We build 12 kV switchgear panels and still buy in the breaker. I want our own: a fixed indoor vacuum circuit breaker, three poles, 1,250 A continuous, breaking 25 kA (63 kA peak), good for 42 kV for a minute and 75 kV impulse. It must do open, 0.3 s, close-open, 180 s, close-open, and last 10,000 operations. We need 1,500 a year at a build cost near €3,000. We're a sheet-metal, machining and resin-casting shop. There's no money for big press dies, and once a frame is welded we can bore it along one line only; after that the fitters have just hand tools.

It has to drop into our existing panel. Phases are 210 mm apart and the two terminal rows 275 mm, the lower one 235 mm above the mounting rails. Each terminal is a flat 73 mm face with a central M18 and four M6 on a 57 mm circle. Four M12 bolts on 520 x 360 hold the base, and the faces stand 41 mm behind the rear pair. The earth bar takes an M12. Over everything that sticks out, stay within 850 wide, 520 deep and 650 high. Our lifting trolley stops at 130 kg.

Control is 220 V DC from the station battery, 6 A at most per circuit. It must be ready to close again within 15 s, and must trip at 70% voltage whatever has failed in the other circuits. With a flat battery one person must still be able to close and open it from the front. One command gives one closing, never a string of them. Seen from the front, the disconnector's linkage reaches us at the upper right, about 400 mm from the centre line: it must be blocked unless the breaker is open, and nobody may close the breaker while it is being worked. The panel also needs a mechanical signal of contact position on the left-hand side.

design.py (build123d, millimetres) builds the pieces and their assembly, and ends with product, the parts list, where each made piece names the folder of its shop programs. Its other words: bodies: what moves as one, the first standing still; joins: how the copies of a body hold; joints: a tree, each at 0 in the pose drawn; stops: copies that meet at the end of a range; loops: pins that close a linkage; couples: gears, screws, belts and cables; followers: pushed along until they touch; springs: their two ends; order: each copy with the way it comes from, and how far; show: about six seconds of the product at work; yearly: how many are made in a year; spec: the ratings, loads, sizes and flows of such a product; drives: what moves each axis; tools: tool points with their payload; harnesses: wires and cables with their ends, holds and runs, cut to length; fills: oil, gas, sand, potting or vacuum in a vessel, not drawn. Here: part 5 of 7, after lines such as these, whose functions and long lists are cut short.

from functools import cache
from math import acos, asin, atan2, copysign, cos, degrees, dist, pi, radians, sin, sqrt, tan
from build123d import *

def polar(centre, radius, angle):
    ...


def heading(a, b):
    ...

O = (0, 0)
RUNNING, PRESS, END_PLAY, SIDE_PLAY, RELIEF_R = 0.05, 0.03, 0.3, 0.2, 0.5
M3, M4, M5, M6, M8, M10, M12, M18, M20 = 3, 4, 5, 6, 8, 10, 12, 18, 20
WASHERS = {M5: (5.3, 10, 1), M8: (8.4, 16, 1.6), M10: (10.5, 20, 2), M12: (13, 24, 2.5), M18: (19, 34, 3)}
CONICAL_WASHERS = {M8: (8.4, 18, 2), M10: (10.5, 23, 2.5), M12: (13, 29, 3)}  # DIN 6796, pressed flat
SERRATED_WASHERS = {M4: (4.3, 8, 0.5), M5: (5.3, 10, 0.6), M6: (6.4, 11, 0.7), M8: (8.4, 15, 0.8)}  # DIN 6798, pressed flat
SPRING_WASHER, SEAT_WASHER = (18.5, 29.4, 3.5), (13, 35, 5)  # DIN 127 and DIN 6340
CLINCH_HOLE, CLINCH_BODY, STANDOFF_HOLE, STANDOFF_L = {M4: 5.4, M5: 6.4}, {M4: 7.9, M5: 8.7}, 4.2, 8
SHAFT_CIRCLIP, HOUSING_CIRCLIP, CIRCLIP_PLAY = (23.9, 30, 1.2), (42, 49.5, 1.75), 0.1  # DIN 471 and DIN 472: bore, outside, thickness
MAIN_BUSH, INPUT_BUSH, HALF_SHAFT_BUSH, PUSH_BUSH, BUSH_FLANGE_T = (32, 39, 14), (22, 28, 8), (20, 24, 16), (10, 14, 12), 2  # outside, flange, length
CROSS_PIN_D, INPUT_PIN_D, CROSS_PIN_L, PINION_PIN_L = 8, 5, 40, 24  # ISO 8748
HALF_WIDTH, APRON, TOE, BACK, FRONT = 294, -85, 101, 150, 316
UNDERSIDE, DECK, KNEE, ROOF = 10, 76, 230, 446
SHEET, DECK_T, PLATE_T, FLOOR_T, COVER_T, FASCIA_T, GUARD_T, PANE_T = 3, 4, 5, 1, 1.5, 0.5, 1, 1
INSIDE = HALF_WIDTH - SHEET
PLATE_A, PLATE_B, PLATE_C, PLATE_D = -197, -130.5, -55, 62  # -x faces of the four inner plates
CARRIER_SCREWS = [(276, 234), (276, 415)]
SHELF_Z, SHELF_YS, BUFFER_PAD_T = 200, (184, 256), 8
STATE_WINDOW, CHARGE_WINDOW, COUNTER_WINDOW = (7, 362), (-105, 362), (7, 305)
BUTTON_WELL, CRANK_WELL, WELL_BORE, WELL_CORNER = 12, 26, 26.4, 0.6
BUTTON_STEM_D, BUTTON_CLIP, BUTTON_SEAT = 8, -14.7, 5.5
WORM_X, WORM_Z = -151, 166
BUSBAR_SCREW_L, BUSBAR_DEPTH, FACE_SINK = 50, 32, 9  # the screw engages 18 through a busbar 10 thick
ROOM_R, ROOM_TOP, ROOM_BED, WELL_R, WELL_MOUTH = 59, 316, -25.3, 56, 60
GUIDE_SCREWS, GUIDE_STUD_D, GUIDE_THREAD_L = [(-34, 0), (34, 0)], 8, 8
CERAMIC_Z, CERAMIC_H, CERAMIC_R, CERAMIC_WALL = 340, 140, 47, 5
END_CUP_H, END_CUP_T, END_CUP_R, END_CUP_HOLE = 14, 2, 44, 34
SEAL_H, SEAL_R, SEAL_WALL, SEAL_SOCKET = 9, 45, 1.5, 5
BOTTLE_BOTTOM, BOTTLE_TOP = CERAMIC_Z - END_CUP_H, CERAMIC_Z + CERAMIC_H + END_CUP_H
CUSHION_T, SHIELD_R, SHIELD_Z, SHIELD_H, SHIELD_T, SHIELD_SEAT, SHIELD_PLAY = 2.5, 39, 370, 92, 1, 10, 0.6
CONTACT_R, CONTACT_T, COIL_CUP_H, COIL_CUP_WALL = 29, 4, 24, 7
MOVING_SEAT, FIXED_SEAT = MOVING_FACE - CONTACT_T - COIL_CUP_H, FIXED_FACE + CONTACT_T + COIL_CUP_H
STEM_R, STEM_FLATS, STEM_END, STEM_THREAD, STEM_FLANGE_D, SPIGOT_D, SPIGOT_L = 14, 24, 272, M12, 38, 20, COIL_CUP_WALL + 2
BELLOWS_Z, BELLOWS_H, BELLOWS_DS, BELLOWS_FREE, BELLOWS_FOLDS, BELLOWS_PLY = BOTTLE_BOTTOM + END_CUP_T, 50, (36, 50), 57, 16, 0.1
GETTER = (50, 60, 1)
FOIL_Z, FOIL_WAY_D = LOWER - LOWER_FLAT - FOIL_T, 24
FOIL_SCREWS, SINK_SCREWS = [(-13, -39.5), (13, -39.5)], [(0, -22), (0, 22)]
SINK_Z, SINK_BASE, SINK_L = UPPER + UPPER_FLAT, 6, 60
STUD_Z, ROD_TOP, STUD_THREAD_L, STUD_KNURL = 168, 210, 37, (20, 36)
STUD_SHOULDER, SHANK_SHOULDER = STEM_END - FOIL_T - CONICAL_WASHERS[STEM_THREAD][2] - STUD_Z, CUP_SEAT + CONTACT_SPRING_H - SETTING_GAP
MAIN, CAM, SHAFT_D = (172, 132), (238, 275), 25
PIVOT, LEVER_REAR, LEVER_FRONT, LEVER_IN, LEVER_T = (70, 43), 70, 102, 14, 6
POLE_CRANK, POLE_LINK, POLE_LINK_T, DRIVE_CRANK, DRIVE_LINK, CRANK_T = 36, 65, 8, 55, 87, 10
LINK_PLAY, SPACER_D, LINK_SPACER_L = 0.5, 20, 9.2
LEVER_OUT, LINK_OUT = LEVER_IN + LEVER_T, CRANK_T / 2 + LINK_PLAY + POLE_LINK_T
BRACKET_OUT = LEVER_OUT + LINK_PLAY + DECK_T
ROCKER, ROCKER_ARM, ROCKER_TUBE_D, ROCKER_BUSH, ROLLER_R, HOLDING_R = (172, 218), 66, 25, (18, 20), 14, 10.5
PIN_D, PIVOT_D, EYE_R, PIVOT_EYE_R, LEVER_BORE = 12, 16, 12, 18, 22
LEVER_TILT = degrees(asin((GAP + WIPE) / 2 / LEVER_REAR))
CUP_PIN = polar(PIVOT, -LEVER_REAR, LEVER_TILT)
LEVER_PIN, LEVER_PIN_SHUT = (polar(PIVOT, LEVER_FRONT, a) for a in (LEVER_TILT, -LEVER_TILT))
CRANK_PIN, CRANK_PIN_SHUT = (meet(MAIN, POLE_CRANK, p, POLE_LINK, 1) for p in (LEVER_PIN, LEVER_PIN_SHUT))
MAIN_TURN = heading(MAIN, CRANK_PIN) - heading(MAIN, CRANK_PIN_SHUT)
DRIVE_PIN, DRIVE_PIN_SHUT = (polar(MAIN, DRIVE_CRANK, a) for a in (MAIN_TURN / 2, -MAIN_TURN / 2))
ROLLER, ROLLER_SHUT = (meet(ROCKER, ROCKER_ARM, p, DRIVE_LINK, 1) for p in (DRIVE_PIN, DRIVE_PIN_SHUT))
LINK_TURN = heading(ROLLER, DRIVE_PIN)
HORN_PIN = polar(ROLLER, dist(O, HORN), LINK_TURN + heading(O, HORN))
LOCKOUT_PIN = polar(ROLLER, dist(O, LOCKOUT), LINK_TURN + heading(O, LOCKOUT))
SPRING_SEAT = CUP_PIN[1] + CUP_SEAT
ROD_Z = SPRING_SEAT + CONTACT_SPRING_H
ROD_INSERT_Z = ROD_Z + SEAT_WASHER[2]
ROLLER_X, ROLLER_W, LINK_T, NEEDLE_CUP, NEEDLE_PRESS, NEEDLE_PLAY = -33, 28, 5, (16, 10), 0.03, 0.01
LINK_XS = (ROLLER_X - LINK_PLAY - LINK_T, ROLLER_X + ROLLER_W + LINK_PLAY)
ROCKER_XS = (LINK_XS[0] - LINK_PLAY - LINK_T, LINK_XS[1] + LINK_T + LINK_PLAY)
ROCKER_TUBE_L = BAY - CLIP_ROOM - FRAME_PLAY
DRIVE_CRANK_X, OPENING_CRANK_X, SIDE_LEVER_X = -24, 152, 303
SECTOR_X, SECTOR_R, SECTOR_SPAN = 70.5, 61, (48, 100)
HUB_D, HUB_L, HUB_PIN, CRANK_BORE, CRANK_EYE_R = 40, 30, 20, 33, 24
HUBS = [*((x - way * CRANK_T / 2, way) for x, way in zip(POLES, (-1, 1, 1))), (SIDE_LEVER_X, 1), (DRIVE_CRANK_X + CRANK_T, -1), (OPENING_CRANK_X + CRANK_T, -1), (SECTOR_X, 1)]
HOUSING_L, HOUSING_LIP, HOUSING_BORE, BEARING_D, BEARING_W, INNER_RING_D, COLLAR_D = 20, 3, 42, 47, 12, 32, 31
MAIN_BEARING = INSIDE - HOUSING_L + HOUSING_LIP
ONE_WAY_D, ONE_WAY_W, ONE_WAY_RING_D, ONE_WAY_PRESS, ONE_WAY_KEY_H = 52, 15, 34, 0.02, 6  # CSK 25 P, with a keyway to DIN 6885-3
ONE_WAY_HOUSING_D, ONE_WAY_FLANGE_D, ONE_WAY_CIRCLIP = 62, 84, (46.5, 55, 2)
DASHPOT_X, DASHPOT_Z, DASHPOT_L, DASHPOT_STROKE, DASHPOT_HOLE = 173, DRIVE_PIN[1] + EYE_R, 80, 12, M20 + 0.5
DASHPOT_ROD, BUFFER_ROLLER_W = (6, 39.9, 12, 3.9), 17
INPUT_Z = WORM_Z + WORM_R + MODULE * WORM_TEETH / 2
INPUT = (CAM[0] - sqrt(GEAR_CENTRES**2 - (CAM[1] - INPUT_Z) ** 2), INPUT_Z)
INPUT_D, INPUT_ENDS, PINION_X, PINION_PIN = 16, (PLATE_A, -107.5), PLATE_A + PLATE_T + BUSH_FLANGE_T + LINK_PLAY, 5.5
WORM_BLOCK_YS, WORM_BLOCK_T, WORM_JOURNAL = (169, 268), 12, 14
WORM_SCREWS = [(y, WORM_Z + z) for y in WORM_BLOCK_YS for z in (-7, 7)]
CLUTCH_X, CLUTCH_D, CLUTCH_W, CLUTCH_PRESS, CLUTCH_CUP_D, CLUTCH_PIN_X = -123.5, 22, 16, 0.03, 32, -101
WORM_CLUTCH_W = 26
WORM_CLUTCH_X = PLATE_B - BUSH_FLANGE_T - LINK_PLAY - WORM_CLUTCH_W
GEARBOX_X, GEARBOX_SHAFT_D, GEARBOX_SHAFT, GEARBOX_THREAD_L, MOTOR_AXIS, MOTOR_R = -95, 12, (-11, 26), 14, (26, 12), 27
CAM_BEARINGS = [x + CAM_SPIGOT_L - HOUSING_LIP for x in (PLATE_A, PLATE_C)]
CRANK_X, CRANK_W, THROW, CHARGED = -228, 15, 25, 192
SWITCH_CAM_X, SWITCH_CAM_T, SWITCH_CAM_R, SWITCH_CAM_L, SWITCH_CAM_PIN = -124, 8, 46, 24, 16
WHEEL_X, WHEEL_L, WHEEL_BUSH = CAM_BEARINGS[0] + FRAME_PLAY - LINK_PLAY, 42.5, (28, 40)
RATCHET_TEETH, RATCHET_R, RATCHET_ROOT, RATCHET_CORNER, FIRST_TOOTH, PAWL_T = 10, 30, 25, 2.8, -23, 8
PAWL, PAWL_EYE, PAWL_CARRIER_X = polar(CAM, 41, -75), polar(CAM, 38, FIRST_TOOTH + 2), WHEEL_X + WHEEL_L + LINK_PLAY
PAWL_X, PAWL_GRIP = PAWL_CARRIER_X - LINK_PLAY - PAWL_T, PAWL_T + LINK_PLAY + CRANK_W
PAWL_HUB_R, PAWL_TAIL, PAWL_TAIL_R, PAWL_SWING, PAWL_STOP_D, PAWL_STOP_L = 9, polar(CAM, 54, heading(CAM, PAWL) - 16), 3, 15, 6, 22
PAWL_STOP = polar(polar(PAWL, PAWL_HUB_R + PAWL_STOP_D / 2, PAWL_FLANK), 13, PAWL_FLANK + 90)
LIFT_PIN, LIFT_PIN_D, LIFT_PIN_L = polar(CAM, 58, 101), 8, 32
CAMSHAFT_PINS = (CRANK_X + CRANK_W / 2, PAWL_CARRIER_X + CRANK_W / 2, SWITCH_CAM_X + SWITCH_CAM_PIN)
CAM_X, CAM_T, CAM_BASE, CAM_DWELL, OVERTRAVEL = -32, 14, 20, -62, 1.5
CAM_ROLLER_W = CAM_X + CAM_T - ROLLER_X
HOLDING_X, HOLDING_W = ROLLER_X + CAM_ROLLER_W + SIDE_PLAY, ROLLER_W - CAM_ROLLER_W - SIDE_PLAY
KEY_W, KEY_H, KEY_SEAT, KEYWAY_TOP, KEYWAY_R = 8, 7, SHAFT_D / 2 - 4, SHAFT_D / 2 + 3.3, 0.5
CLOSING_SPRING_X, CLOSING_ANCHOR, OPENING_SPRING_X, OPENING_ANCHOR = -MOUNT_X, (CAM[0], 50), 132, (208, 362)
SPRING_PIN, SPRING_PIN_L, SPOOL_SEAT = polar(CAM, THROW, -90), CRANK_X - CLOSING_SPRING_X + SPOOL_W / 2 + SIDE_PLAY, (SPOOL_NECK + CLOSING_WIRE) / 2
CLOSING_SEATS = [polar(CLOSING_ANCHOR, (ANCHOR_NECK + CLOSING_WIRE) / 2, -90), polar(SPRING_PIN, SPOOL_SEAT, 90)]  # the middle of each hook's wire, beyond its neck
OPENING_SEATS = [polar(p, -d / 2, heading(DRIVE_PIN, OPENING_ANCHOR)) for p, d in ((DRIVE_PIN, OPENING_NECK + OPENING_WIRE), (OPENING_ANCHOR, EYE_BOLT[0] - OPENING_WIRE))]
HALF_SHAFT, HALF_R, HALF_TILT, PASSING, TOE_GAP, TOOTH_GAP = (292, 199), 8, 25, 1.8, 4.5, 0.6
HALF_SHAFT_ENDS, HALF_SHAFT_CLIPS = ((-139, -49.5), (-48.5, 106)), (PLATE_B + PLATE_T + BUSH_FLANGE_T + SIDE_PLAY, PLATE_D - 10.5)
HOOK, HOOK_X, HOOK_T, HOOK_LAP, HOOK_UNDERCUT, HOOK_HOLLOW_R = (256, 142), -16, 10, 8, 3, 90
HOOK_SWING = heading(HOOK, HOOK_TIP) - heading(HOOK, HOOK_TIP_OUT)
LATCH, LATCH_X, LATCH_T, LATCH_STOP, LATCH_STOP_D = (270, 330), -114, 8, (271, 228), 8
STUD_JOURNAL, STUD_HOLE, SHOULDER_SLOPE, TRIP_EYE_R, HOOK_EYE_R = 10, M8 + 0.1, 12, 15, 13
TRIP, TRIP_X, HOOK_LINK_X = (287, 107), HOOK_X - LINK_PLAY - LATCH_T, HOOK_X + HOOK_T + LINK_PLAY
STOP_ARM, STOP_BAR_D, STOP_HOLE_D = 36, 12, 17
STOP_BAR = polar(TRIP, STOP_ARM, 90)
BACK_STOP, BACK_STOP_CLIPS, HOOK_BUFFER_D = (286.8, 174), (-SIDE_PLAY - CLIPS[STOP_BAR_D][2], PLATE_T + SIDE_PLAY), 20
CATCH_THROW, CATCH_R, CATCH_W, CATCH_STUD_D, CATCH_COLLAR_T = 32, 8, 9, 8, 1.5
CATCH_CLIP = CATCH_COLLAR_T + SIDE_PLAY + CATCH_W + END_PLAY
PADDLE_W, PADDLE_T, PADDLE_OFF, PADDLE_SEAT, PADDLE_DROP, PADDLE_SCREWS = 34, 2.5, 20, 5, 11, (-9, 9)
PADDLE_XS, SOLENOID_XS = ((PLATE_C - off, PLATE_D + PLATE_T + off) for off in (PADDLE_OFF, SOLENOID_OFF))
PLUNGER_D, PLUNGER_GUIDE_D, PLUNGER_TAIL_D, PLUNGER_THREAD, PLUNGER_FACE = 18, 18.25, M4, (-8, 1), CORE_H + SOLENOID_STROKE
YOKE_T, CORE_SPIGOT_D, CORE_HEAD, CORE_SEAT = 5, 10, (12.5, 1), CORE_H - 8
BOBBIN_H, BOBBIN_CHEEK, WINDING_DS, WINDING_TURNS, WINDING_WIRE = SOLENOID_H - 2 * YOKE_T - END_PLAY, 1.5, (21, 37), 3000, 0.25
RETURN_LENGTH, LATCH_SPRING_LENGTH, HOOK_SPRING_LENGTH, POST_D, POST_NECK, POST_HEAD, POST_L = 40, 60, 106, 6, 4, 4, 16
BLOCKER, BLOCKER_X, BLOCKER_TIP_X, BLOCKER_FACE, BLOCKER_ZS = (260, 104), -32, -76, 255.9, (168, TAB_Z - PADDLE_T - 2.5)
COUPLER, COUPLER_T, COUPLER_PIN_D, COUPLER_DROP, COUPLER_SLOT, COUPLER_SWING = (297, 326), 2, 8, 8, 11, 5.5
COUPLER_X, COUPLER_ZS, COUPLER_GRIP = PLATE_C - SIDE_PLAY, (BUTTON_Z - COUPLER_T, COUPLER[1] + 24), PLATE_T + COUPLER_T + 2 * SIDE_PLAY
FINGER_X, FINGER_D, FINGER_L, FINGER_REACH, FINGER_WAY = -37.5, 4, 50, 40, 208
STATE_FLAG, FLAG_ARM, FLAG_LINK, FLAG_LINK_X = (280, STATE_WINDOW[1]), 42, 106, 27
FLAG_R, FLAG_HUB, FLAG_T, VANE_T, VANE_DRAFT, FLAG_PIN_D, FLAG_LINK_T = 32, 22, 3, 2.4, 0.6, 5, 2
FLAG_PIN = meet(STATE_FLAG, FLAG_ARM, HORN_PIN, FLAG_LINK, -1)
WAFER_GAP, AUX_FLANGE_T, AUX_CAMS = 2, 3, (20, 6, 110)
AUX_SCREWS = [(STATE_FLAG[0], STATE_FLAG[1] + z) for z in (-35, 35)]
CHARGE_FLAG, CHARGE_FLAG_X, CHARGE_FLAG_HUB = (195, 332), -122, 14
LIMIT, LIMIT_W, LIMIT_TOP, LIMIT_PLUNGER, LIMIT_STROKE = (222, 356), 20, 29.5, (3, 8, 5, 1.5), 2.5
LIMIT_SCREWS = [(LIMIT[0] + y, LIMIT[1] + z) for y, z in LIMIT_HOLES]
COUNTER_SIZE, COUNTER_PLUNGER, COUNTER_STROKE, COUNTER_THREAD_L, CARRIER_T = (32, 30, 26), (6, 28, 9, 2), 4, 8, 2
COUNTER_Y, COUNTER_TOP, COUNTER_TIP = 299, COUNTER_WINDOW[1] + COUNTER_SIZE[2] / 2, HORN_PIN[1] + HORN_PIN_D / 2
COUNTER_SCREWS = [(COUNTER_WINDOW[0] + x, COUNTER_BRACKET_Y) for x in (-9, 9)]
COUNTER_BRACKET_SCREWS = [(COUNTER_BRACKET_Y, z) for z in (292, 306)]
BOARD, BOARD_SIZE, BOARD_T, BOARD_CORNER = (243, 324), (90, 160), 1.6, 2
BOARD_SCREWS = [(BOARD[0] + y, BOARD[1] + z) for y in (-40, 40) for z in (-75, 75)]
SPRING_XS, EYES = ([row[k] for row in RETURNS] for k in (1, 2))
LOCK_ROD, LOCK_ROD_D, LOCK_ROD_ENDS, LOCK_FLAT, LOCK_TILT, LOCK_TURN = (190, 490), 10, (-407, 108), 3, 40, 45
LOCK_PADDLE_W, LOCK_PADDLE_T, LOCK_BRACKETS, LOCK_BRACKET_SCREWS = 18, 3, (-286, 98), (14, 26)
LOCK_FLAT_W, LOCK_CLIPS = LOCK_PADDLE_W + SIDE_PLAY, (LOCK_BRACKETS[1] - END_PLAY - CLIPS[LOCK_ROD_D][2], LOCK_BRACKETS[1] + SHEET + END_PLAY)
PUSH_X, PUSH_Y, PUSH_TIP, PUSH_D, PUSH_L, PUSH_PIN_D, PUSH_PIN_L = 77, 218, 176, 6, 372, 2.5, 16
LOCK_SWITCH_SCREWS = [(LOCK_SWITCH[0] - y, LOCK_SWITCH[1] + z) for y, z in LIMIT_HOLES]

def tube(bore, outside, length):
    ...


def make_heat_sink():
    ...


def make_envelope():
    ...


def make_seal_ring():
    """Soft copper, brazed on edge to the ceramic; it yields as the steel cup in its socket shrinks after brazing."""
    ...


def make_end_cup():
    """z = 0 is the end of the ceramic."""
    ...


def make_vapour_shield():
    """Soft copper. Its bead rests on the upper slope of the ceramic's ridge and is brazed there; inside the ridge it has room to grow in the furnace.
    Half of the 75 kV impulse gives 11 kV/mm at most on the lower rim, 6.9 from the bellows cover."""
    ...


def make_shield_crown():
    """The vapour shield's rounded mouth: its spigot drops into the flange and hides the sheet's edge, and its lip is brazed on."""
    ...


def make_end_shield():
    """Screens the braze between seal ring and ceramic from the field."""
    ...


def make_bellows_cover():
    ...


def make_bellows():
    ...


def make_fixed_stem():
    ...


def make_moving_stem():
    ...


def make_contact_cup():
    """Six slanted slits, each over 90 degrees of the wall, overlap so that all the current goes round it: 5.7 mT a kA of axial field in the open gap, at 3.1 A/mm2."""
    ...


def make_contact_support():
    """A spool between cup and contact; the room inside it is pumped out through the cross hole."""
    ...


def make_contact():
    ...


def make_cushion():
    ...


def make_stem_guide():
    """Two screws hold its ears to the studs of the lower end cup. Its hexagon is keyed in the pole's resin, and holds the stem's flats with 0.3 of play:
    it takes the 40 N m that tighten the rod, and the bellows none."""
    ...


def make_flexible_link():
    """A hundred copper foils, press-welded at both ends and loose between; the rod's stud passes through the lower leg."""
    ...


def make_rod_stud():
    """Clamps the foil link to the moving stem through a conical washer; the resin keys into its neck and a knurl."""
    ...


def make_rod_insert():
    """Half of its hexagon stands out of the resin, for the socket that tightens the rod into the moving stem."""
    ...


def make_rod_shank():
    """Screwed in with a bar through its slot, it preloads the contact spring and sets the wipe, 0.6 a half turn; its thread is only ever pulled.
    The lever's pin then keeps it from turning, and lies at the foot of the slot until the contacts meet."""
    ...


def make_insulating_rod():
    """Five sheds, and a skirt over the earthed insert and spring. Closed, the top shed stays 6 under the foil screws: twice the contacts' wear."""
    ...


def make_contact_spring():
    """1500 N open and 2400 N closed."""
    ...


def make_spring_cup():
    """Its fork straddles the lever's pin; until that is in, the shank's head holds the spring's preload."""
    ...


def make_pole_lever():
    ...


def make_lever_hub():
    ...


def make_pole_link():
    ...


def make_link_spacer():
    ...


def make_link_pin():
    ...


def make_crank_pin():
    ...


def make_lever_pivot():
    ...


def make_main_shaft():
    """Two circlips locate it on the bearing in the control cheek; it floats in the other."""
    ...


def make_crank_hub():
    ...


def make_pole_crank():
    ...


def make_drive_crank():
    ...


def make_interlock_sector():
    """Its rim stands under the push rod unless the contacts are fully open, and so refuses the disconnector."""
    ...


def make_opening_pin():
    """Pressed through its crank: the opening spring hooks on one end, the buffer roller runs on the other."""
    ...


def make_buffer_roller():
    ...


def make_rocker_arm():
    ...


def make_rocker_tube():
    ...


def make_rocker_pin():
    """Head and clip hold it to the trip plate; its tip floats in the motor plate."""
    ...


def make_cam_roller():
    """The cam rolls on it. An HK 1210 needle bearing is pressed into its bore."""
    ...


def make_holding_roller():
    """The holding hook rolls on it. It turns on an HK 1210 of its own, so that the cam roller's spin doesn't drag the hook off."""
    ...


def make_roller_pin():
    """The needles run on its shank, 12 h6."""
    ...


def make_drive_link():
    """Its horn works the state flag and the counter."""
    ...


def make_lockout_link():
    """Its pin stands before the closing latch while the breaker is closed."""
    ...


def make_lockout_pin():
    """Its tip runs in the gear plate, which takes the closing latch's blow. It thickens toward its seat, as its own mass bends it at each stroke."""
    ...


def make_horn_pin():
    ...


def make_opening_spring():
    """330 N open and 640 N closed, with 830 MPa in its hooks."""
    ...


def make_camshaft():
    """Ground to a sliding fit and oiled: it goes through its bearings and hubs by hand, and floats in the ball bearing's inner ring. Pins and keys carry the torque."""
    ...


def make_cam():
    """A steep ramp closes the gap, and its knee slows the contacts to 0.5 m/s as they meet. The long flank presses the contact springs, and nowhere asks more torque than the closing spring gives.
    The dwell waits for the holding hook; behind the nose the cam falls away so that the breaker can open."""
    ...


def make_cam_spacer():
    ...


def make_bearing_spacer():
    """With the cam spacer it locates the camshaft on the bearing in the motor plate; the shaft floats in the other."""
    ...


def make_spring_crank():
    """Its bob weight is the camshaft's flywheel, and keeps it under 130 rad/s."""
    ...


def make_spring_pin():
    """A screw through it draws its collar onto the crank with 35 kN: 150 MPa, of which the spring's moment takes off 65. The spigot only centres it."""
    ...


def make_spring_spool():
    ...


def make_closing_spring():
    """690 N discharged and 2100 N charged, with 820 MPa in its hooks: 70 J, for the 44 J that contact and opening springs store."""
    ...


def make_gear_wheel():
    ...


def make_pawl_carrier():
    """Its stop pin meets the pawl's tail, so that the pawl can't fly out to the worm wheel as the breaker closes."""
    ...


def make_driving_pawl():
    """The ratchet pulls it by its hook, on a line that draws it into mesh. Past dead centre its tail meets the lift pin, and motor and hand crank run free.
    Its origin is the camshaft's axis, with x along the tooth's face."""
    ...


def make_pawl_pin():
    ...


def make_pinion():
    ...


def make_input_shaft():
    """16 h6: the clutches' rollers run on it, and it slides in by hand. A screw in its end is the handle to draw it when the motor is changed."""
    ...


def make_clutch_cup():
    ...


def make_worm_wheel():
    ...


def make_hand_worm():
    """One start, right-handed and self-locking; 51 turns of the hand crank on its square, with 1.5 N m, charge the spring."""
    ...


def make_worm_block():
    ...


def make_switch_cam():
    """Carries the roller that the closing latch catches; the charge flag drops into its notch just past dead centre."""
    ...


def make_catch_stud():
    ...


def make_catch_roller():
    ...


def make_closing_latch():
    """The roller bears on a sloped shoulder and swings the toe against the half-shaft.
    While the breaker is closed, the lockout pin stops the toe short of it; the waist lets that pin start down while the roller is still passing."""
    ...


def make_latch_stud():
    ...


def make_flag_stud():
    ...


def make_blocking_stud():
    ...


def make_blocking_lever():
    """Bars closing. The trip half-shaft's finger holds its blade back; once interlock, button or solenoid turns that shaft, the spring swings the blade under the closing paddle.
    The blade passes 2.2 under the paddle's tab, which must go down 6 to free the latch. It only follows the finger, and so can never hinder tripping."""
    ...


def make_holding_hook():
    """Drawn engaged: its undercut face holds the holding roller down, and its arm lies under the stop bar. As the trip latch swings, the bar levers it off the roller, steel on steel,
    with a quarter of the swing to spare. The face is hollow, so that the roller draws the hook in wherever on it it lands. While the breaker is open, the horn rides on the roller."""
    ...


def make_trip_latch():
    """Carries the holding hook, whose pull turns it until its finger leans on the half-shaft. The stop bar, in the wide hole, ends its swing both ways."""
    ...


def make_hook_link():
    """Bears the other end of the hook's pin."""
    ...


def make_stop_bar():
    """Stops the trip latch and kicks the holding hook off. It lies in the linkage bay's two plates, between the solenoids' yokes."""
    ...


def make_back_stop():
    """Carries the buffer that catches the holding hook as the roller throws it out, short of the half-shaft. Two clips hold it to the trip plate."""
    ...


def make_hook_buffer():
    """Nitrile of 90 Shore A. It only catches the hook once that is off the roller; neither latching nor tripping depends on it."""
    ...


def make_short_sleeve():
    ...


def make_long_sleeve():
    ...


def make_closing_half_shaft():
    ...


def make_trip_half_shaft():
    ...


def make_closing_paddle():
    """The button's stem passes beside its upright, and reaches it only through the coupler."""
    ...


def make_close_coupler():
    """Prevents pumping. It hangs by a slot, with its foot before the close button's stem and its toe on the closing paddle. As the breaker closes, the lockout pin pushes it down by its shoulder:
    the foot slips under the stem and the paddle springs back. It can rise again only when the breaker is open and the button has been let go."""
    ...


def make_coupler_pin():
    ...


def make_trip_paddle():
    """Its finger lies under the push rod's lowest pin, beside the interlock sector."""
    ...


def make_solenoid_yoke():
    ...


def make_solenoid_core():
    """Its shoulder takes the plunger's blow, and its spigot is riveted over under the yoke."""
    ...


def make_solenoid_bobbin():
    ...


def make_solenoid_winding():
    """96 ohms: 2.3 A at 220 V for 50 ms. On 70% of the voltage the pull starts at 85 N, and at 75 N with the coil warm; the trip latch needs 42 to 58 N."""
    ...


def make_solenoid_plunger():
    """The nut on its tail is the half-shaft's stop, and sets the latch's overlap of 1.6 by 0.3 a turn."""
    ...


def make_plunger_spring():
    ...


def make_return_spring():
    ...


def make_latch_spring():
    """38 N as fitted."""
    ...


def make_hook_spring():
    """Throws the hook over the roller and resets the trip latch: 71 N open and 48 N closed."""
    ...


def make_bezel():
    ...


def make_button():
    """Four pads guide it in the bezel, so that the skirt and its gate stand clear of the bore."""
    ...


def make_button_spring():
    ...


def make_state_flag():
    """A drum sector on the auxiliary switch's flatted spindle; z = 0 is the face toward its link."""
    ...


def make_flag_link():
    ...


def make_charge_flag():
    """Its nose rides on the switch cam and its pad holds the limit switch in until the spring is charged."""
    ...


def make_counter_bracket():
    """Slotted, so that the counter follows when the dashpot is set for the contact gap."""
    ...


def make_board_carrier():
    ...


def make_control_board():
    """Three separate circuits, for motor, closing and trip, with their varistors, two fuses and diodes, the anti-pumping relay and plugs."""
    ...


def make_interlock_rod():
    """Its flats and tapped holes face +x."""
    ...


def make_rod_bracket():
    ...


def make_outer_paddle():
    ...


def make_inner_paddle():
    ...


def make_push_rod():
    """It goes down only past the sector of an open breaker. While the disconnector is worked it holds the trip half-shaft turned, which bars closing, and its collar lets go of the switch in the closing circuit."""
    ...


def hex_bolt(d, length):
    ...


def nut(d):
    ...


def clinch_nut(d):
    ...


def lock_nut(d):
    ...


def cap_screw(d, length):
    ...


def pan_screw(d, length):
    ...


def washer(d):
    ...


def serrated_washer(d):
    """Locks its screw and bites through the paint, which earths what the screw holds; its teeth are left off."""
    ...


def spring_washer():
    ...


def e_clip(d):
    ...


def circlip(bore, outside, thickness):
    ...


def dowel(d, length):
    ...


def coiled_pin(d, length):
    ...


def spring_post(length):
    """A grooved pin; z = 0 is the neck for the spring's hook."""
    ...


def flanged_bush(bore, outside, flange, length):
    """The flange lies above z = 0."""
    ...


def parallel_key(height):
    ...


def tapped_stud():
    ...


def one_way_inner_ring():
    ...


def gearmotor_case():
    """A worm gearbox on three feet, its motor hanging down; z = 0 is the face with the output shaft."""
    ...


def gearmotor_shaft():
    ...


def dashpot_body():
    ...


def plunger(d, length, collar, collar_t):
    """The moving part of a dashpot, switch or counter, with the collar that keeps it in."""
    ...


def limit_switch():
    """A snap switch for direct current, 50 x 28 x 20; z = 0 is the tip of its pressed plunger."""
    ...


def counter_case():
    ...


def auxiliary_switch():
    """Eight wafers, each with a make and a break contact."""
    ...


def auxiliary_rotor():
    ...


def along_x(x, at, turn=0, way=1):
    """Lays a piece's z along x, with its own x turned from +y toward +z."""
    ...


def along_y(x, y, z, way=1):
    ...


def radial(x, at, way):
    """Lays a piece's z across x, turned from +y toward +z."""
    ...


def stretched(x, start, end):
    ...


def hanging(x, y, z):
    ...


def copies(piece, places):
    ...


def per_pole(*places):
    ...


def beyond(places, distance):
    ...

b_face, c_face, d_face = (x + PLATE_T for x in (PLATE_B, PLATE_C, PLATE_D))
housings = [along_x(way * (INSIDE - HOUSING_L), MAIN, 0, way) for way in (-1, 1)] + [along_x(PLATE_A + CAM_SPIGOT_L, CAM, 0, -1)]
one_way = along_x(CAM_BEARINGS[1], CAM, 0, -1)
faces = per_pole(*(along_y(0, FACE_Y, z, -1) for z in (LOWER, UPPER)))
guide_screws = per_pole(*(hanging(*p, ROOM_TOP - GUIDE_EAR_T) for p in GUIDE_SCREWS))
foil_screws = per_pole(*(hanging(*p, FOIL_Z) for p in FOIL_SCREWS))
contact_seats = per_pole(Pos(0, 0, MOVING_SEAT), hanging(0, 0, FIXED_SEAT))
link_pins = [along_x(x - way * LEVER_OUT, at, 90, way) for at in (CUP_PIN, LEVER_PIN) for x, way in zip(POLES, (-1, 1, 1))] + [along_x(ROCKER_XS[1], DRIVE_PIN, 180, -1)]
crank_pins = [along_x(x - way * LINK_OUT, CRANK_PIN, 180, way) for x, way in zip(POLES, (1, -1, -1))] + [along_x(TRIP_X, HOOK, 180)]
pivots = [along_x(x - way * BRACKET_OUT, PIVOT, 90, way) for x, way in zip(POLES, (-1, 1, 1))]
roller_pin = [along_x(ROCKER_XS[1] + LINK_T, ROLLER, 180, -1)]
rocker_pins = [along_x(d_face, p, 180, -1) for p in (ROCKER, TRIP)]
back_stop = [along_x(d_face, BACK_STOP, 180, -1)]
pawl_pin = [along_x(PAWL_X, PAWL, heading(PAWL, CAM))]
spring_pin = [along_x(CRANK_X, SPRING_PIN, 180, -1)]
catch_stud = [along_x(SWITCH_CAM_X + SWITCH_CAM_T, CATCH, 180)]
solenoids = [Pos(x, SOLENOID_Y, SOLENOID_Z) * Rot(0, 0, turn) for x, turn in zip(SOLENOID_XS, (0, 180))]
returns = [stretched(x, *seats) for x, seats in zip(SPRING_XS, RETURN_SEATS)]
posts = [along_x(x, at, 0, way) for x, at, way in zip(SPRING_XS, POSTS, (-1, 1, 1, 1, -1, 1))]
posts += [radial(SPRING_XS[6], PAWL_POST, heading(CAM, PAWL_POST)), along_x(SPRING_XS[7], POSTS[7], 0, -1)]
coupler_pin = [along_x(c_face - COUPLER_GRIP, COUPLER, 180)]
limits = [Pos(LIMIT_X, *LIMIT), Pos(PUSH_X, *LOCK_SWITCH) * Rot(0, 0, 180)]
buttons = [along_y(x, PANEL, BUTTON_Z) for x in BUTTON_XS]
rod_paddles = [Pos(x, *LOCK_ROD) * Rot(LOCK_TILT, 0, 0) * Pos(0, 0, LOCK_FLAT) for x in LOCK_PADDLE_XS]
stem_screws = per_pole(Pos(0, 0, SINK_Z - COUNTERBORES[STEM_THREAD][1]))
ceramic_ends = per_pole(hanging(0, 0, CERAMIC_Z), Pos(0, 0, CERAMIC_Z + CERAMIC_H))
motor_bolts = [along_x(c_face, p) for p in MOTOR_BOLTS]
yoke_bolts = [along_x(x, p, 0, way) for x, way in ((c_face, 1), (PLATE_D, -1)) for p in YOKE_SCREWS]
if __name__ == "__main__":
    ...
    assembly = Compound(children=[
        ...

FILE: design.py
        *copies(washer(M18), faces),  # Busbar washer
        *copies(spring_washer(), [face * Pos(0, 0, WASHERS[M18][2] + k * SPRING_WASHER[2]) for face in faces for k in range(2)]),  # Busbar spring washer
        *copies(cap_screw(M18, BUSBAR_SCREW_L), beyond(faces, WASHERS[M18][2] + 2 * SPRING_WASHER[2])),  # Busbar screw
        *copies(tube(*CONICAL_WASHERS[STEM_THREAD]), stem_screws),  # Stem washer
        *copies(cap_screw(STEM_THREAD, 40), beyond(stem_screws, CONICAL_WASHERS[STEM_THREAD][2])),  # Stem screw
        *copies(make_heat_sink(), per_pole(Pos(0, 0, SINK_Z))),  # Heat sink
        *copies(cap_screw(M6, 16), per_pole(*(Pos(*p, SINK_Z + SINK_BASE) for p in SINK_SCREWS))),  # Sink screw

        *copies(make_envelope(), per_pole(Pos(0, 0, CERAMIC_Z))),  # Envelope
        *copies(make_seal_ring(), ceramic_ends),  # Seal ring
        *copies(make_end_cup(), ceramic_ends),  # End cup
        *copies(make_cushion(), per_pole(Pos(0, 0, CERAMIC_Z - SEAL_H))),  # Cushion
        *copies(make_vapour_shield(), per_pole(Pos(0, 0, SHIELD_Z))),  # Vapour shield
        *copies(make_shield_crown(), per_pole(Pos(0, 0, SHIELD_Z + SHIELD_H))),  # Shield crown
        *copies(make_end_shield(), per_pole(Pos(0, 0, BELLOWS_Z), hanging(0, 0, BOTTLE_TOP - END_CUP_T))),  # End shield
        *copies(tube(*GETTER), per_pole(hanging(0, 0, BOTTLE_TOP - END_CUP_T))),  # Getter
        *copies(make_fixed_stem(), per_pole(Pos(0, 0, FIXED_SEAT))),  # Fixed stem
        *copies(make_moving_stem(), per_pole(Pos(0, 0, STEM_END))),  # Moving stem
        *copies(make_contact_cup(), contact_seats),  # Contact cup
        *copies(make_contact_support(), beyond(contact_seats, COIL_CUP_WALL)),  # Contact support
        *copies(make_contact(), beyond(contact_seats, COIL_CUP_H)),  # Contact
        *copies(make_bellows(), per_pole(Pos(0, 0, BELLOWS_Z))),  # Bellows
        *copies(make_bellows_cover(), per_pole(Pos(0, 0, BELLOWS_Z + BELLOWS_H))),  # Bellows cover
        *copies(make_stem_guide(), per_pole(Pos(0, 0, ROOM_TOP))),  # Stem guide
        *copies(tapped_stud(), per_pole(*(Pos(*p, ROOM_TOP) for p in GUIDE_SCREWS))),  # Guide stud
        *copies(washer(M5), guide_screws),  # Guide washer
        *copies(cap_screw(M5, 10), beyond(guide_screws, WASHERS[M5][2])),  # Guide screw

        *copies(make_flexible_link(), per_pole(Pos(0, 0, FOIL_Z))),  # Flexible link
        *copies(tube(*CONICAL_WASHERS[M8]), foil_screws),  # Foil washer
        *copies(cap_screw(M8, 25), beyond(foil_screws, CONICAL_WASHERS[M8][2])),  # Foil screw
        *copies(make_rod_stud(), per_pole(Pos(0, 0, STUD_Z))),  # Rod stud
        *copies(tube(*CONICAL_WASHERS[STEM_THREAD]), per_pole(Pos(0, 0, STUD_Z + STUD_SHOULDER))),  # Stud washer
        *copies(make_insulating_rod(), per_pole(Pos(0, 0, ROD_Z))),  # Insulating rod
        *copies(make_rod_insert(), per_pole(Pos(0, 0, ROD_INSERT_Z))),  # Rod insert
        *copies(make_rod_shank(), per_pole(Pos(0, 0, CUP_PIN[1]))),  # Rod shank
        *copies(make_contact_spring(), per_pole(Pos(0, 0, SPRING_SEAT))),  # Contact spring
        *copies(make_spring_cup(), per_pole(Pos(0, 0, CUP_PIN[1]))),  # Spring cup
        *copies(tube(*SEAT_WASHER), per_pole(Pos(0, 0, ROD_Z))),  # Seat washer
        *copies(make_pole_lever(), per_pole(*(along_x(x, PIVOT, LEVER_TILT) for x in (-LEVER_OUT, LEVER_IN)))),  # Pole lever
        *copies(make_lever_hub(), per_pole(along_x(0, PIVOT))),  # Lever hub
        *copies(make_lever_pivot(), pivots),  # Lever pivot
        *copies(e_clip(PIVOT_D), beyond(pivots, 2 * BRACKET_OUT + END_PLAY)),  # Lever pivot clip
        *copies(make_pole_link(), per_pole(*(along_x(x, CRANK_PIN, heading(CRANK_PIN, LEVER_PIN)) for x in (-LINK_OUT, LINK_OUT - POLE_LINK_T)))),  # Pole link
        *copies(make_link_spacer(), per_pole(along_x(-LINK_SPACER_L / 2, LEVER_PIN)) + [along_x(DRIVE_CRANK_X + x, DRIVE_PIN) for x in (-LINK_SPACER_L - SIDE_PLAY / 2, CRANK_T + SIDE_PLAY / 2)]),  # Link spacer
        *copies(make_link_pin(), link_pins),  # Link pin
        *copies(e_clip(PIN_D), beyond(link_pins, 2 * LEVER_OUT + END_PLAY)),  # Link pin clip
        *copies(make_crank_pin(), crank_pins),  # Crank pin
        *copies(e_clip(PIN_D), beyond(crank_pins, 2 * LINK_OUT + END_PLAY)),  # Crank pin clip

        along_x(0, MAIN) * make_main_shaft(),  # Main shaft-1
        *copies(tube(INNER_RING_D + 0.1, BEARING_D, BEARING_W), beyond(housings, HOUSING_LIP)),  # Bearing outer ring
        *copies(tube(SHAFT_D, INNER_RING_D, BEARING_W), beyond(housings, HOUSING_LIP)),  # Bearing inner ring
        *copies(circlip(*HOUSING_CIRCLIP), beyond(housings, HOUSING_LIP + BEARING_W)),  # Housing circlip
        *copies(circlip(*SHAFT_CIRCLIP), [along_x(MAIN_BEARING, MAIN, 180, -1), along_x(MAIN_BEARING + BEARING_W, MAIN), along_x(CAM_X + CAM_T, CAM, 180)]),  # Shaft circlip
        *copies(flanged_bush(SHAFT_D, *MAIN_BUSH), [along_x(c_face, MAIN), along_x(d_face, MAIN)]),  # Main bush
        *copies(make_crank_hub(), [along_x(x, MAIN, 0, way) for x, way in HUBS]),  # Crank hub
        *copies(coiled_pin(CROSS_PIN_D, CROSS_PIN_L), [along_y(x + way * HUB_PIN, MAIN[0] - CROSS_PIN_L / 2, MAIN[1]) for x, way in HUBS]),  # Hub pin
        *copies(make_pole_crank(), per_pole(along_x(-CRANK_T / 2, MAIN, heading(MAIN, CRANK_PIN))) + [along_x(SIDE_LEVER_X, MAIN, 90)]),  # Pole crank
        *copies(make_drive_crank(), [along_x(x, MAIN, MAIN_TURN / 2) for x in (DRIVE_CRANK_X, OPENING_CRANK_X)]),  # Drive crank
        along_x(SECTOR_X, MAIN) * make_interlock_sector(),  # Interlock sector-1
        along_x(OPENING_CRANK_X, DRIVE_PIN) * make_opening_pin(),  # Opening pin-1
        along_x(OPENING_CRANK_X + CRANK_T + SIDE_PLAY, DRIVE_PIN) * make_buffer_roller(),  # Buffer roller-1
        along_x(OPENING_CRANK_X + CRANK_T + BUFFER_ROLLER_W + LINK_PLAY, DRIVE_PIN, 180) * e_clip(PIN_D),  # Opening pin clip-1
        stretched(OPENING_SPRING_X, *OPENING_SEATS) * make_opening_spring(),  # Opening spring-1
        Pos(DASHPOT_X, DRIVE_PIN[0], DASHPOT_Z) * dashpot_body(),  # Dashpot-1
        Pos(DASHPOT_X, DRIVE_PIN[0], DASHPOT_Z) * plunger(*DASHPOT_ROD),  # Dashpot rod-1
        *copies(nut(M20), [hanging(DASHPOT_X, DRIVE_PIN[0], SHELF_Z), Pos(DASHPOT_X, DRIVE_PIN[0], SHELF_Z + DECK_T + BUFFER_PAD_T)]),  # Dashpot nut
        *copies(make_rocker_arm(), [along_x(x, ROCKER, heading(ROCKER, ROLLER)) for x in ROCKER_XS]),  # Rocker arm
        along_x(c_face + LINK_PLAY, ROCKER) * make_rocker_tube(),  # Rocker tube-1
        *copies(tube(PIVOT_D, *ROCKER_BUSH), [along_x(c_face + LINK_PLAY, ROCKER), along_x(c_face + LINK_PLAY + ROCKER_TUBE_L, ROCKER, 0, -1)]),  # Rocker bush
        *copies(make_rocker_pin(), rocker_pins),  # Rocker pin
        *copies(e_clip(PIVOT_D), beyond(rocker_pins, PLATE_T + END_PLAY)),  # Rocker pin clip
        along_x(ROLLER_X, ROLLER) * make_cam_roller(),  # Cam roller-1
        along_x(HOLDING_X, ROLLER) * make_holding_roller(),  # Holding roller-1
        *copies(tube(PIN_D, *NEEDLE_CUP), [along_x(x + (width - NEEDLE_CUP[1]) / 2, ROLLER) for x, width in ((ROLLER_X, CAM_ROLLER_W), (HOLDING_X, HOLDING_W))]),  # Needle bearing
        *copies(make_roller_pin(), roller_pin),  # Roller pin
        along_x(ROCKER_XS[0] - END_PLAY, ROLLER, 180, -1) * e_clip(PIN_D),  # Roller pin clip-1
        along_x(LINK_XS[1], ROLLER, LINK_TURN) * make_drive_link(),  # Drive link-1
        along_x(LINK_XS[0], ROLLER, LINK_TURN) * make_lockout_link(),  # Lockout link-1
        along_x(LINK_XS[0], LOCKOUT_PIN, 0, -1) * make_lockout_pin(),  # Lockout pin-1
        along_x(LINK_XS[1] + LINK_T, HORN_PIN) * make_horn_pin(),  # Horn pin-1
        along_x(FLAG_LINK_X + FLAG_LINK_T + END_PLAY, HORN_PIN, 180) * e_clip(FLAG_PIN_D),  # Horn pin clip-1

        along_x(0, CAM) * make_camshaft(),  # Camshaft-1
        along_x(CAM_X, CAM) * make_cam(),  # Cam-1
        along_x(CAM_X, CAM) * parallel_key(KEY_H),  # Cam key-1
        one_way * tube(ONE_WAY_RING_D + 0.1, ONE_WAY_D, ONE_WAY_W),  # One-way outer ring-1
        one_way * one_way_inner_ring(),  # One-way inner ring-1
        one_way * Pos(0, 0, (ONE_WAY_W - CAM_T) / 2) * parallel_key(ONE_WAY_KEY_H),  # One-way key-1
        one_way * Pos(0, 0, ONE_WAY_W) * circlip(*ONE_WAY_CIRCLIP),  # One-way circlip-1
        along_x(CAM_BEARINGS[1], CAM) * make_cam_spacer(),  # Cam spacer-1
        along_x(SWITCH_CAM_X + SWITCH_CAM_L, CAM) * make_bearing_spacer(),  # Bearing spacer-1
        along_x(CRANK_X, CAM) * make_spring_crank(),  # Spring crank-1
        *copies(make_spring_pin(), spring_pin),  # Spring pin
        along_x(CLOSING_SPRING_X, SPRING_PIN) * make_spring_spool(),  # Spring spool-1
        *copies(washer(M10), beyond(spring_pin, SPRING_PIN_L)),  # Spring pin washer
        *copies(cap_screw(M10, 55), beyond(spring_pin, SPRING_PIN_L + WASHERS[M10][2])),  # Spring pin screw
        stretched(CLOSING_SPRING_X, *CLOSING_SEATS) * make_closing_spring(),  # Closing spring-1
        along_x(WHEEL_X, CAM) * make_gear_wheel(),  # Gear wheel-1
        along_x(WHEEL_X + (WHEEL_L - WHEEL_BUSH[1]) / 2, CAM) * tube(SHAFT_D + RUNNING, *WHEEL_BUSH),  # Wheel bush-1
        along_x(PAWL_CARRIER_X, CAM) * make_pawl_carrier(),  # Pawl carrier-1
        along_x(PAWL_X, CAM, FIRST_TOOTH) * make_driving_pawl(),  # Driving pawl-1
        *copies(make_pawl_pin(), pawl_pin),  # Pawl pin
        *copies(e_clip(STUD_JOURNAL), beyond(pawl_pin, PAWL_GRIP + END_PLAY)),  # Pawl pin clip
        along_x(PAWL_X + PAWL_GRIP, PAWL_STOP, 0, -1) * dowel(PAWL_STOP_D, PAWL_STOP_L),  # Pawl stop-1
        along_x(b_face, LIFT_PIN, 0, -1) * dowel(LIFT_PIN_D, LIFT_PIN_L),  # Lift pin-1
        along_x(SWITCH_CAM_X, CAM) * make_switch_cam(),  # Switch cam-1
        *copies(coiled_pin(CROSS_PIN_D, CROSS_PIN_L), [along_y(x, CAM[0] - CROSS_PIN_L / 2, CAM[1]) for x in CAMSHAFT_PINS]),  # Camshaft pin
        *copies(make_catch_stud(), catch_stud),  # Catch stud
        *copies(make_catch_roller(), beyond(catch_stud, CATCH_COLLAR_T + SIDE_PLAY)),  # Catch roller
        *copies(e_clip(CATCH_STUD_D), beyond(catch_stud, CATCH_CLIP)),  # Catch stud clip
        along_x(0, INPUT) * make_input_shaft(),  # Input shaft-1
        along_x(PINION_X, INPUT) * make_pinion(),  # Pinion-1
        along_y(PINION_X + PINION_PIN, INPUT[0] - PINION_PIN_L / 2, INPUT_Z) * coiled_pin(INPUT_PIN_D, PINION_PIN_L),  # Pinion pin-1
        *copies(flanged_bush(INPUT_D, *INPUT_BUSH), [along_x(PLATE_A + PLATE_T, INPUT), along_x(PLATE_B, INPUT, 0, -1)]),  # Input bush
        along_x(CLUTCH_X, INPUT) * tube(INPUT_D, CLUTCH_D, CLUTCH_W),  # Motor clutch-1
        along_x(WORM_CLUTCH_X, INPUT) * tube(INPUT_D, CLUTCH_D, WORM_CLUTCH_W),  # Worm clutch-1
        along_x(CLUTCH_X, INPUT) * make_clutch_cup(),  # Clutch cup-1
        along_y(CLUTCH_PIN_X, INPUT[0] - CLUTCH_CUP_D / 2, INPUT_Z) * coiled_pin(INPUT_PIN_D, CLUTCH_CUP_D),  # Clutch pin-1
        along_x(GEARBOX_X, INPUT) * gearmotor_case(),  # Gearmotor-1
        along_x(GEARBOX_X, INPUT) * gearmotor_shaft(),  # Gearmotor shaft-1

        *copies(serrated_washer(M6), motor_bolts),  # Motor washer
        *copies(hex_bolt(M6, 16), beyond(motor_bolts, SERRATED_WASHERS[M6][2])),  # Motor bolt
        along_x(WORM_X, INPUT) * make_worm_wheel(),  # Worm wheel-1
        along_y(WORM_X, INPUT[0], WORM_Z) * Rot(0, 0, -90) * make_hand_worm(),  # Hand worm-1
        *copies(make_worm_block(), [along_y(WORM_X, y, WORM_Z, -1) for y in WORM_BLOCK_YS]),  # Worm block
        *copies(hex_bolt(M5, 12), [along_x(b_face, p) for p in WORM_SCREWS]),  # Worm block bolt

        along_x(LATCH_X, LATCH) * make_closing_latch(),  # Closing latch-1
        along_x(b_face, LATCH) * make_latch_stud(),  # Latch stud-1
        along_x(LATCH_X + LATCH_T + SIDE_PLAY, LATCH, 180) * e_clip(STUD_JOURNAL),  # Latch stud clip-1
        *copies(lock_nut(M8), [along_x(x, p, 0, -1) for x, p in ((PLATE_B, LATCH), (PLATE_B, CHARGE_FLAG), (PLATE_C, BLOCKER))]),  # Stud nut
        along_x(PLATE_B, LATCH_STOP) * dowel(LATCH_STOP_D, 24),  # Latch stop-1
        along_x(TRIP_X, TRIP) * make_trip_latch(),  # Trip latch-1
        along_x(HOOK_X, HOOK, -HOOK_SWING) * make_holding_hook(),  # Holding hook-1
        along_x(HOOK_LINK_X, TRIP) * make_hook_link(),  # Hook link-1
        along_x(PLATE_C, STOP_BAR) * make_stop_bar(),  # Stop bar-1
        *copies(make_back_stop(), back_stop),  # Back stop
        *copies(e_clip(STOP_BAR_D), [back_stop[0] * Pos(0, 0, z) for z in BACK_STOP_CLIPS]),  # Back stop clip
        along_x(HOOK_X, BACK_STOP) * make_hook_buffer(),  # Hook buffer-1
        along_x(BLOCKER_X, BLOCKER) * make_blocking_lever(),  # Blocking lever-1
        along_x(c_face, BLOCKER) * make_blocking_stud(),  # Blocking stud-1
        along_x(BLOCKER_X + PADDLE_T + SIDE_PLAY, BLOCKER, 180) * e_clip(STUD_JOURNAL),  # Blocking stud clip-1
        radial(FINGER_X, polar(HALF_SHAFT, FINGER_REACH - FINGER_L, FINGER_WAY), FINGER_WAY) * dowel(FINGER_D, FINGER_L),  # Trip finger-1
        along_x(c_face + SIDE_PLAY, TRIP) * make_short_sleeve(),  # Short sleeve-1
        along_x(HOOK_LINK_X + LATCH_T + SIDE_PLAY, TRIP) * make_long_sleeve(),  # Long sleeve-1
        along_x(0, HALF_SHAFT) * make_closing_half_shaft(),  # Closing half-shaft-1
        along_x(HALF_SHAFT_CLIPS[0], HALF_SHAFT, 180) * e_clip(2 * HALF_R),  # Closing half-shaft clip-1
        along_x(0, HALF_SHAFT) * make_trip_half_shaft(),  # Trip half-shaft-1
        along_x(HALF_SHAFT_CLIPS[1], HALF_SHAFT, 180) * e_clip(2 * HALF_R),  # Trip half-shaft clip-1
        *copies(flanged_bush(2 * HALF_R, *HALF_SHAFT_BUSH), [along_x(b_face, HALF_SHAFT), along_x(PLATE_C, HALF_SHAFT, 0, -1), along_x(d_face, HALF_SHAFT)]),  # Half-shaft bush
        Pos(PADDLE_XS[0], *HALF_SHAFT) * make_closing_paddle(),  # Closing paddle-1
        Pos(PADDLE_XS[1], *HALF_SHAFT) * make_trip_paddle(),  # Trip paddle-1
        Location() * make_close_coupler(),  # Close coupler-1
        *copies(make_coupler_pin(), coupler_pin),  # Coupler pin
        *copies(e_clip(COUPLER_PIN_D), beyond(coupler_pin, COUPLER_GRIP + END_PLAY)),  # Coupler pin clip
        *copies(pan_screw(M4, 10), [along_y(x + s, HALF_SHAFT[0] + PADDLE_SEAT + PADDLE_T, HALF_SHAFT[1]) for x in PADDLE_XS for s in PADDLE_SCREWS]),  # Paddle screw
        *copies(make_solenoid_yoke(), solenoids),  # Solenoid yoke
        *copies(make_solenoid_core(), solenoids),  # Solenoid core
        *copies(make_solenoid_bobbin(), beyond(solenoids, YOKE_T)),  # Solenoid bobbin
        *copies(make_solenoid_winding(), beyond(solenoids, YOKE_T + BOBBIN_CHEEK)),  # Solenoid winding
        *copies(make_solenoid_plunger(), solenoids),  # Solenoid plunger
        *copies(lock_nut(PLUNGER_TAIL_D), [place * hanging(0, 0, -CORE_HEAD[1]) for place in solenoids]),  # Plunger nut
        *copies(make_plunger_spring(), beyond(solenoids, CORE_SEAT)),  # Plunger spring
        *copies(serrated_washer(M4), yoke_bolts),  # Yoke washer
        *copies(hex_bolt(M4, 10), beyond(yoke_bolts, SERRATED_WASHERS[M4][2])),  # Yoke bolt
        *copies(make_return_spring(), returns[:3] + returns[5:]),  # Return spring
        returns[3] * make_latch_spring(),  # Latch spring-1
        returns[4] * make_hook_spring(),  # Hook spring-1
        *copies(spring_post(POST_L), [*posts[:3], *(along_x(SPRING_XS[n], EYES[n]) for n in (3, 6)), *posts[6:]]),  # Spring post
        posts[3] * spring_post(45),  # Long spring post-1
        posts[4] * spring_post(60),  # Hook spring anchor-1
        along_x(SPRING_XS[4], EYES[4]) * spring_post(30),  # Hook post-1
        posts[5] * spring_post(30),  # Blocking post-1
        *copies(make_bezel(), buttons),  # Bezel
        buttons[0] * make_button(),  # Close button-1
        buttons[1] * make_button(),  # Open button-1
        *copies(make_button_spring(), beyond(buttons, -BUTTON_WELL)),  # Button spring
        *copies(e_clip(BUTTON_STEM_D), beyond(buttons, BUTTON_CLIP)),  # Button clip

        along_x(FLAG_LINK_X - END_PLAY, STATE_FLAG) * make_state_flag(),  # State flag-1
        along_x(FLAG_LINK_X + FLAG_LINK_T + END_PLAY, FLAG_PIN, 180) * e_clip(FLAG_PIN_D),  # State flag clip-1
        along_x(FLAG_LINK_X - END_PLAY - FLAG_HUB, STATE_FLAG, 0, -1) * hex_bolt(M4, 8),  # Flag bolt-1
        along_x(FLAG_LINK_X, HORN_PIN, heading(HORN_PIN, FLAG_PIN)) * make_flag_link(),  # Flag link-1
        along_x(d_face, STATE_FLAG) * auxiliary_switch(),  # Auxiliary switch-1
        along_x(d_face, STATE_FLAG) * auxiliary_rotor(),  # Auxiliary rotor-1
        *copies(hex_bolt(M5, 8), [along_x(d_face + AUX_FLANGE_T, p) for p in AUX_SCREWS]),  # Auxiliary bolt
        along_x(CHARGE_FLAG_X, CHARGE_FLAG) * make_charge_flag(),  # Charge flag-1
        along_x(b_face, CHARGE_FLAG) * make_flag_stud(),  # Flag stud-1
        along_x(CHARGE_FLAG_X + CHARGE_FLAG_HUB + SIDE_PLAY, CHARGE_FLAG, 180) * e_clip(STUD_JOURNAL),  # Flag stud clip-1
        *copies(limit_switch(), limits),  # Limit switch
        *copies(plunger(*LIMIT_PLUNGER), limits),  # Limit plunger
        *copies(pan_screw(M4, 25), [along_x(x + LIMIT_W, p) for x, places in ((b_face, LIMIT_SCREWS), (d_face, LOCK_SWITCH_SCREWS)) for p in places]),  # Limit screw
        Pos(COUNTER_WINDOW[0], COUNTER_Y, COUNTER_WINDOW[1]) * counter_case(),  # Counter-1
        Pos(COUNTER_WINDOW[0], HORN_PIN[0], COUNTER_TIP) * plunger(*COUNTER_PLUNGER),  # Counter plunger-1
        Location() * make_counter_bracket(),  # Counter bracket-1
        *copies(pan_screw(M3, 8), [Pos(*p, COUNTER_TOP + CARRIER_T) for p in COUNTER_SCREWS]),  # Counter screw
        *copies(hex_bolt(M4, 8), [along_x(PLATE_D - CARRIER_T, p, 0, -1) for p in COUNTER_BRACKET_SCREWS]),  # Counter bracket bolt
        along_x(INSIDE - CARRIER_T, O) * make_board_carrier(),  # Board carrier-1
        *copies(clinch_nut(M4), [along_x(INSIDE - CARRIER_T, p, 0, -1) for p in CARRIER_SCREWS]),  # Carrier nut
        *copies(pan_screw(M4, 8), [along_x(HALF_WIDTH, p) for p in CARRIER_SCREWS]),  # Carrier screw
        *copies(tube(M3, STANDOFF_HOLE, STANDOFF_L), [along_x(INSIDE, p, 0, -1) for p in BOARD_SCREWS]),  # Standoff
        along_x(INSIDE - STANDOFF_L, BOARD, 180, -1) * make_control_board(),  # Control board-1
        *copies(pan_screw(M3, 8), [along_x(INSIDE - STANDOFF_L - BOARD_T, p, 0, -1) for p in BOARD_SCREWS]),  # Board screw

        along_x(0, LOCK_ROD, LOCK_TILT + 90) * make_interlock_rod(),  # Interlock rod-1
        *copies(e_clip(LOCK_ROD_D), [along_x(x, LOCK_ROD, -90) for x in LOCK_CLIPS]),  # Rod clip
        *copies(make_rod_bracket(), [Pos(x, LOCK_ROD[0], ROOF) for x in LOCK_BRACKETS]),  # Rod bracket
        *copies(pan_screw(M5, 8), [Pos(x + s, LOCK_ROD[0], ROOF + SHEET) for x in LOCK_BRACKETS for s in LOCK_BRACKET_SCREWS]),  # Bracket screw
        rod_paddles[0] * make_outer_paddle(),  # Outer paddle-1
        rod_paddles[1] * make_inner_paddle(),  # Inner paddle-1
        *copies(cap_screw(M5, 16), beyond(rod_paddles, LOCK_PADDLE_T)),  # Rod screw
        Pos(PUSH_X, PUSH_Y, PUSH_TIP) * make_push_rod(),  # Push rod-1
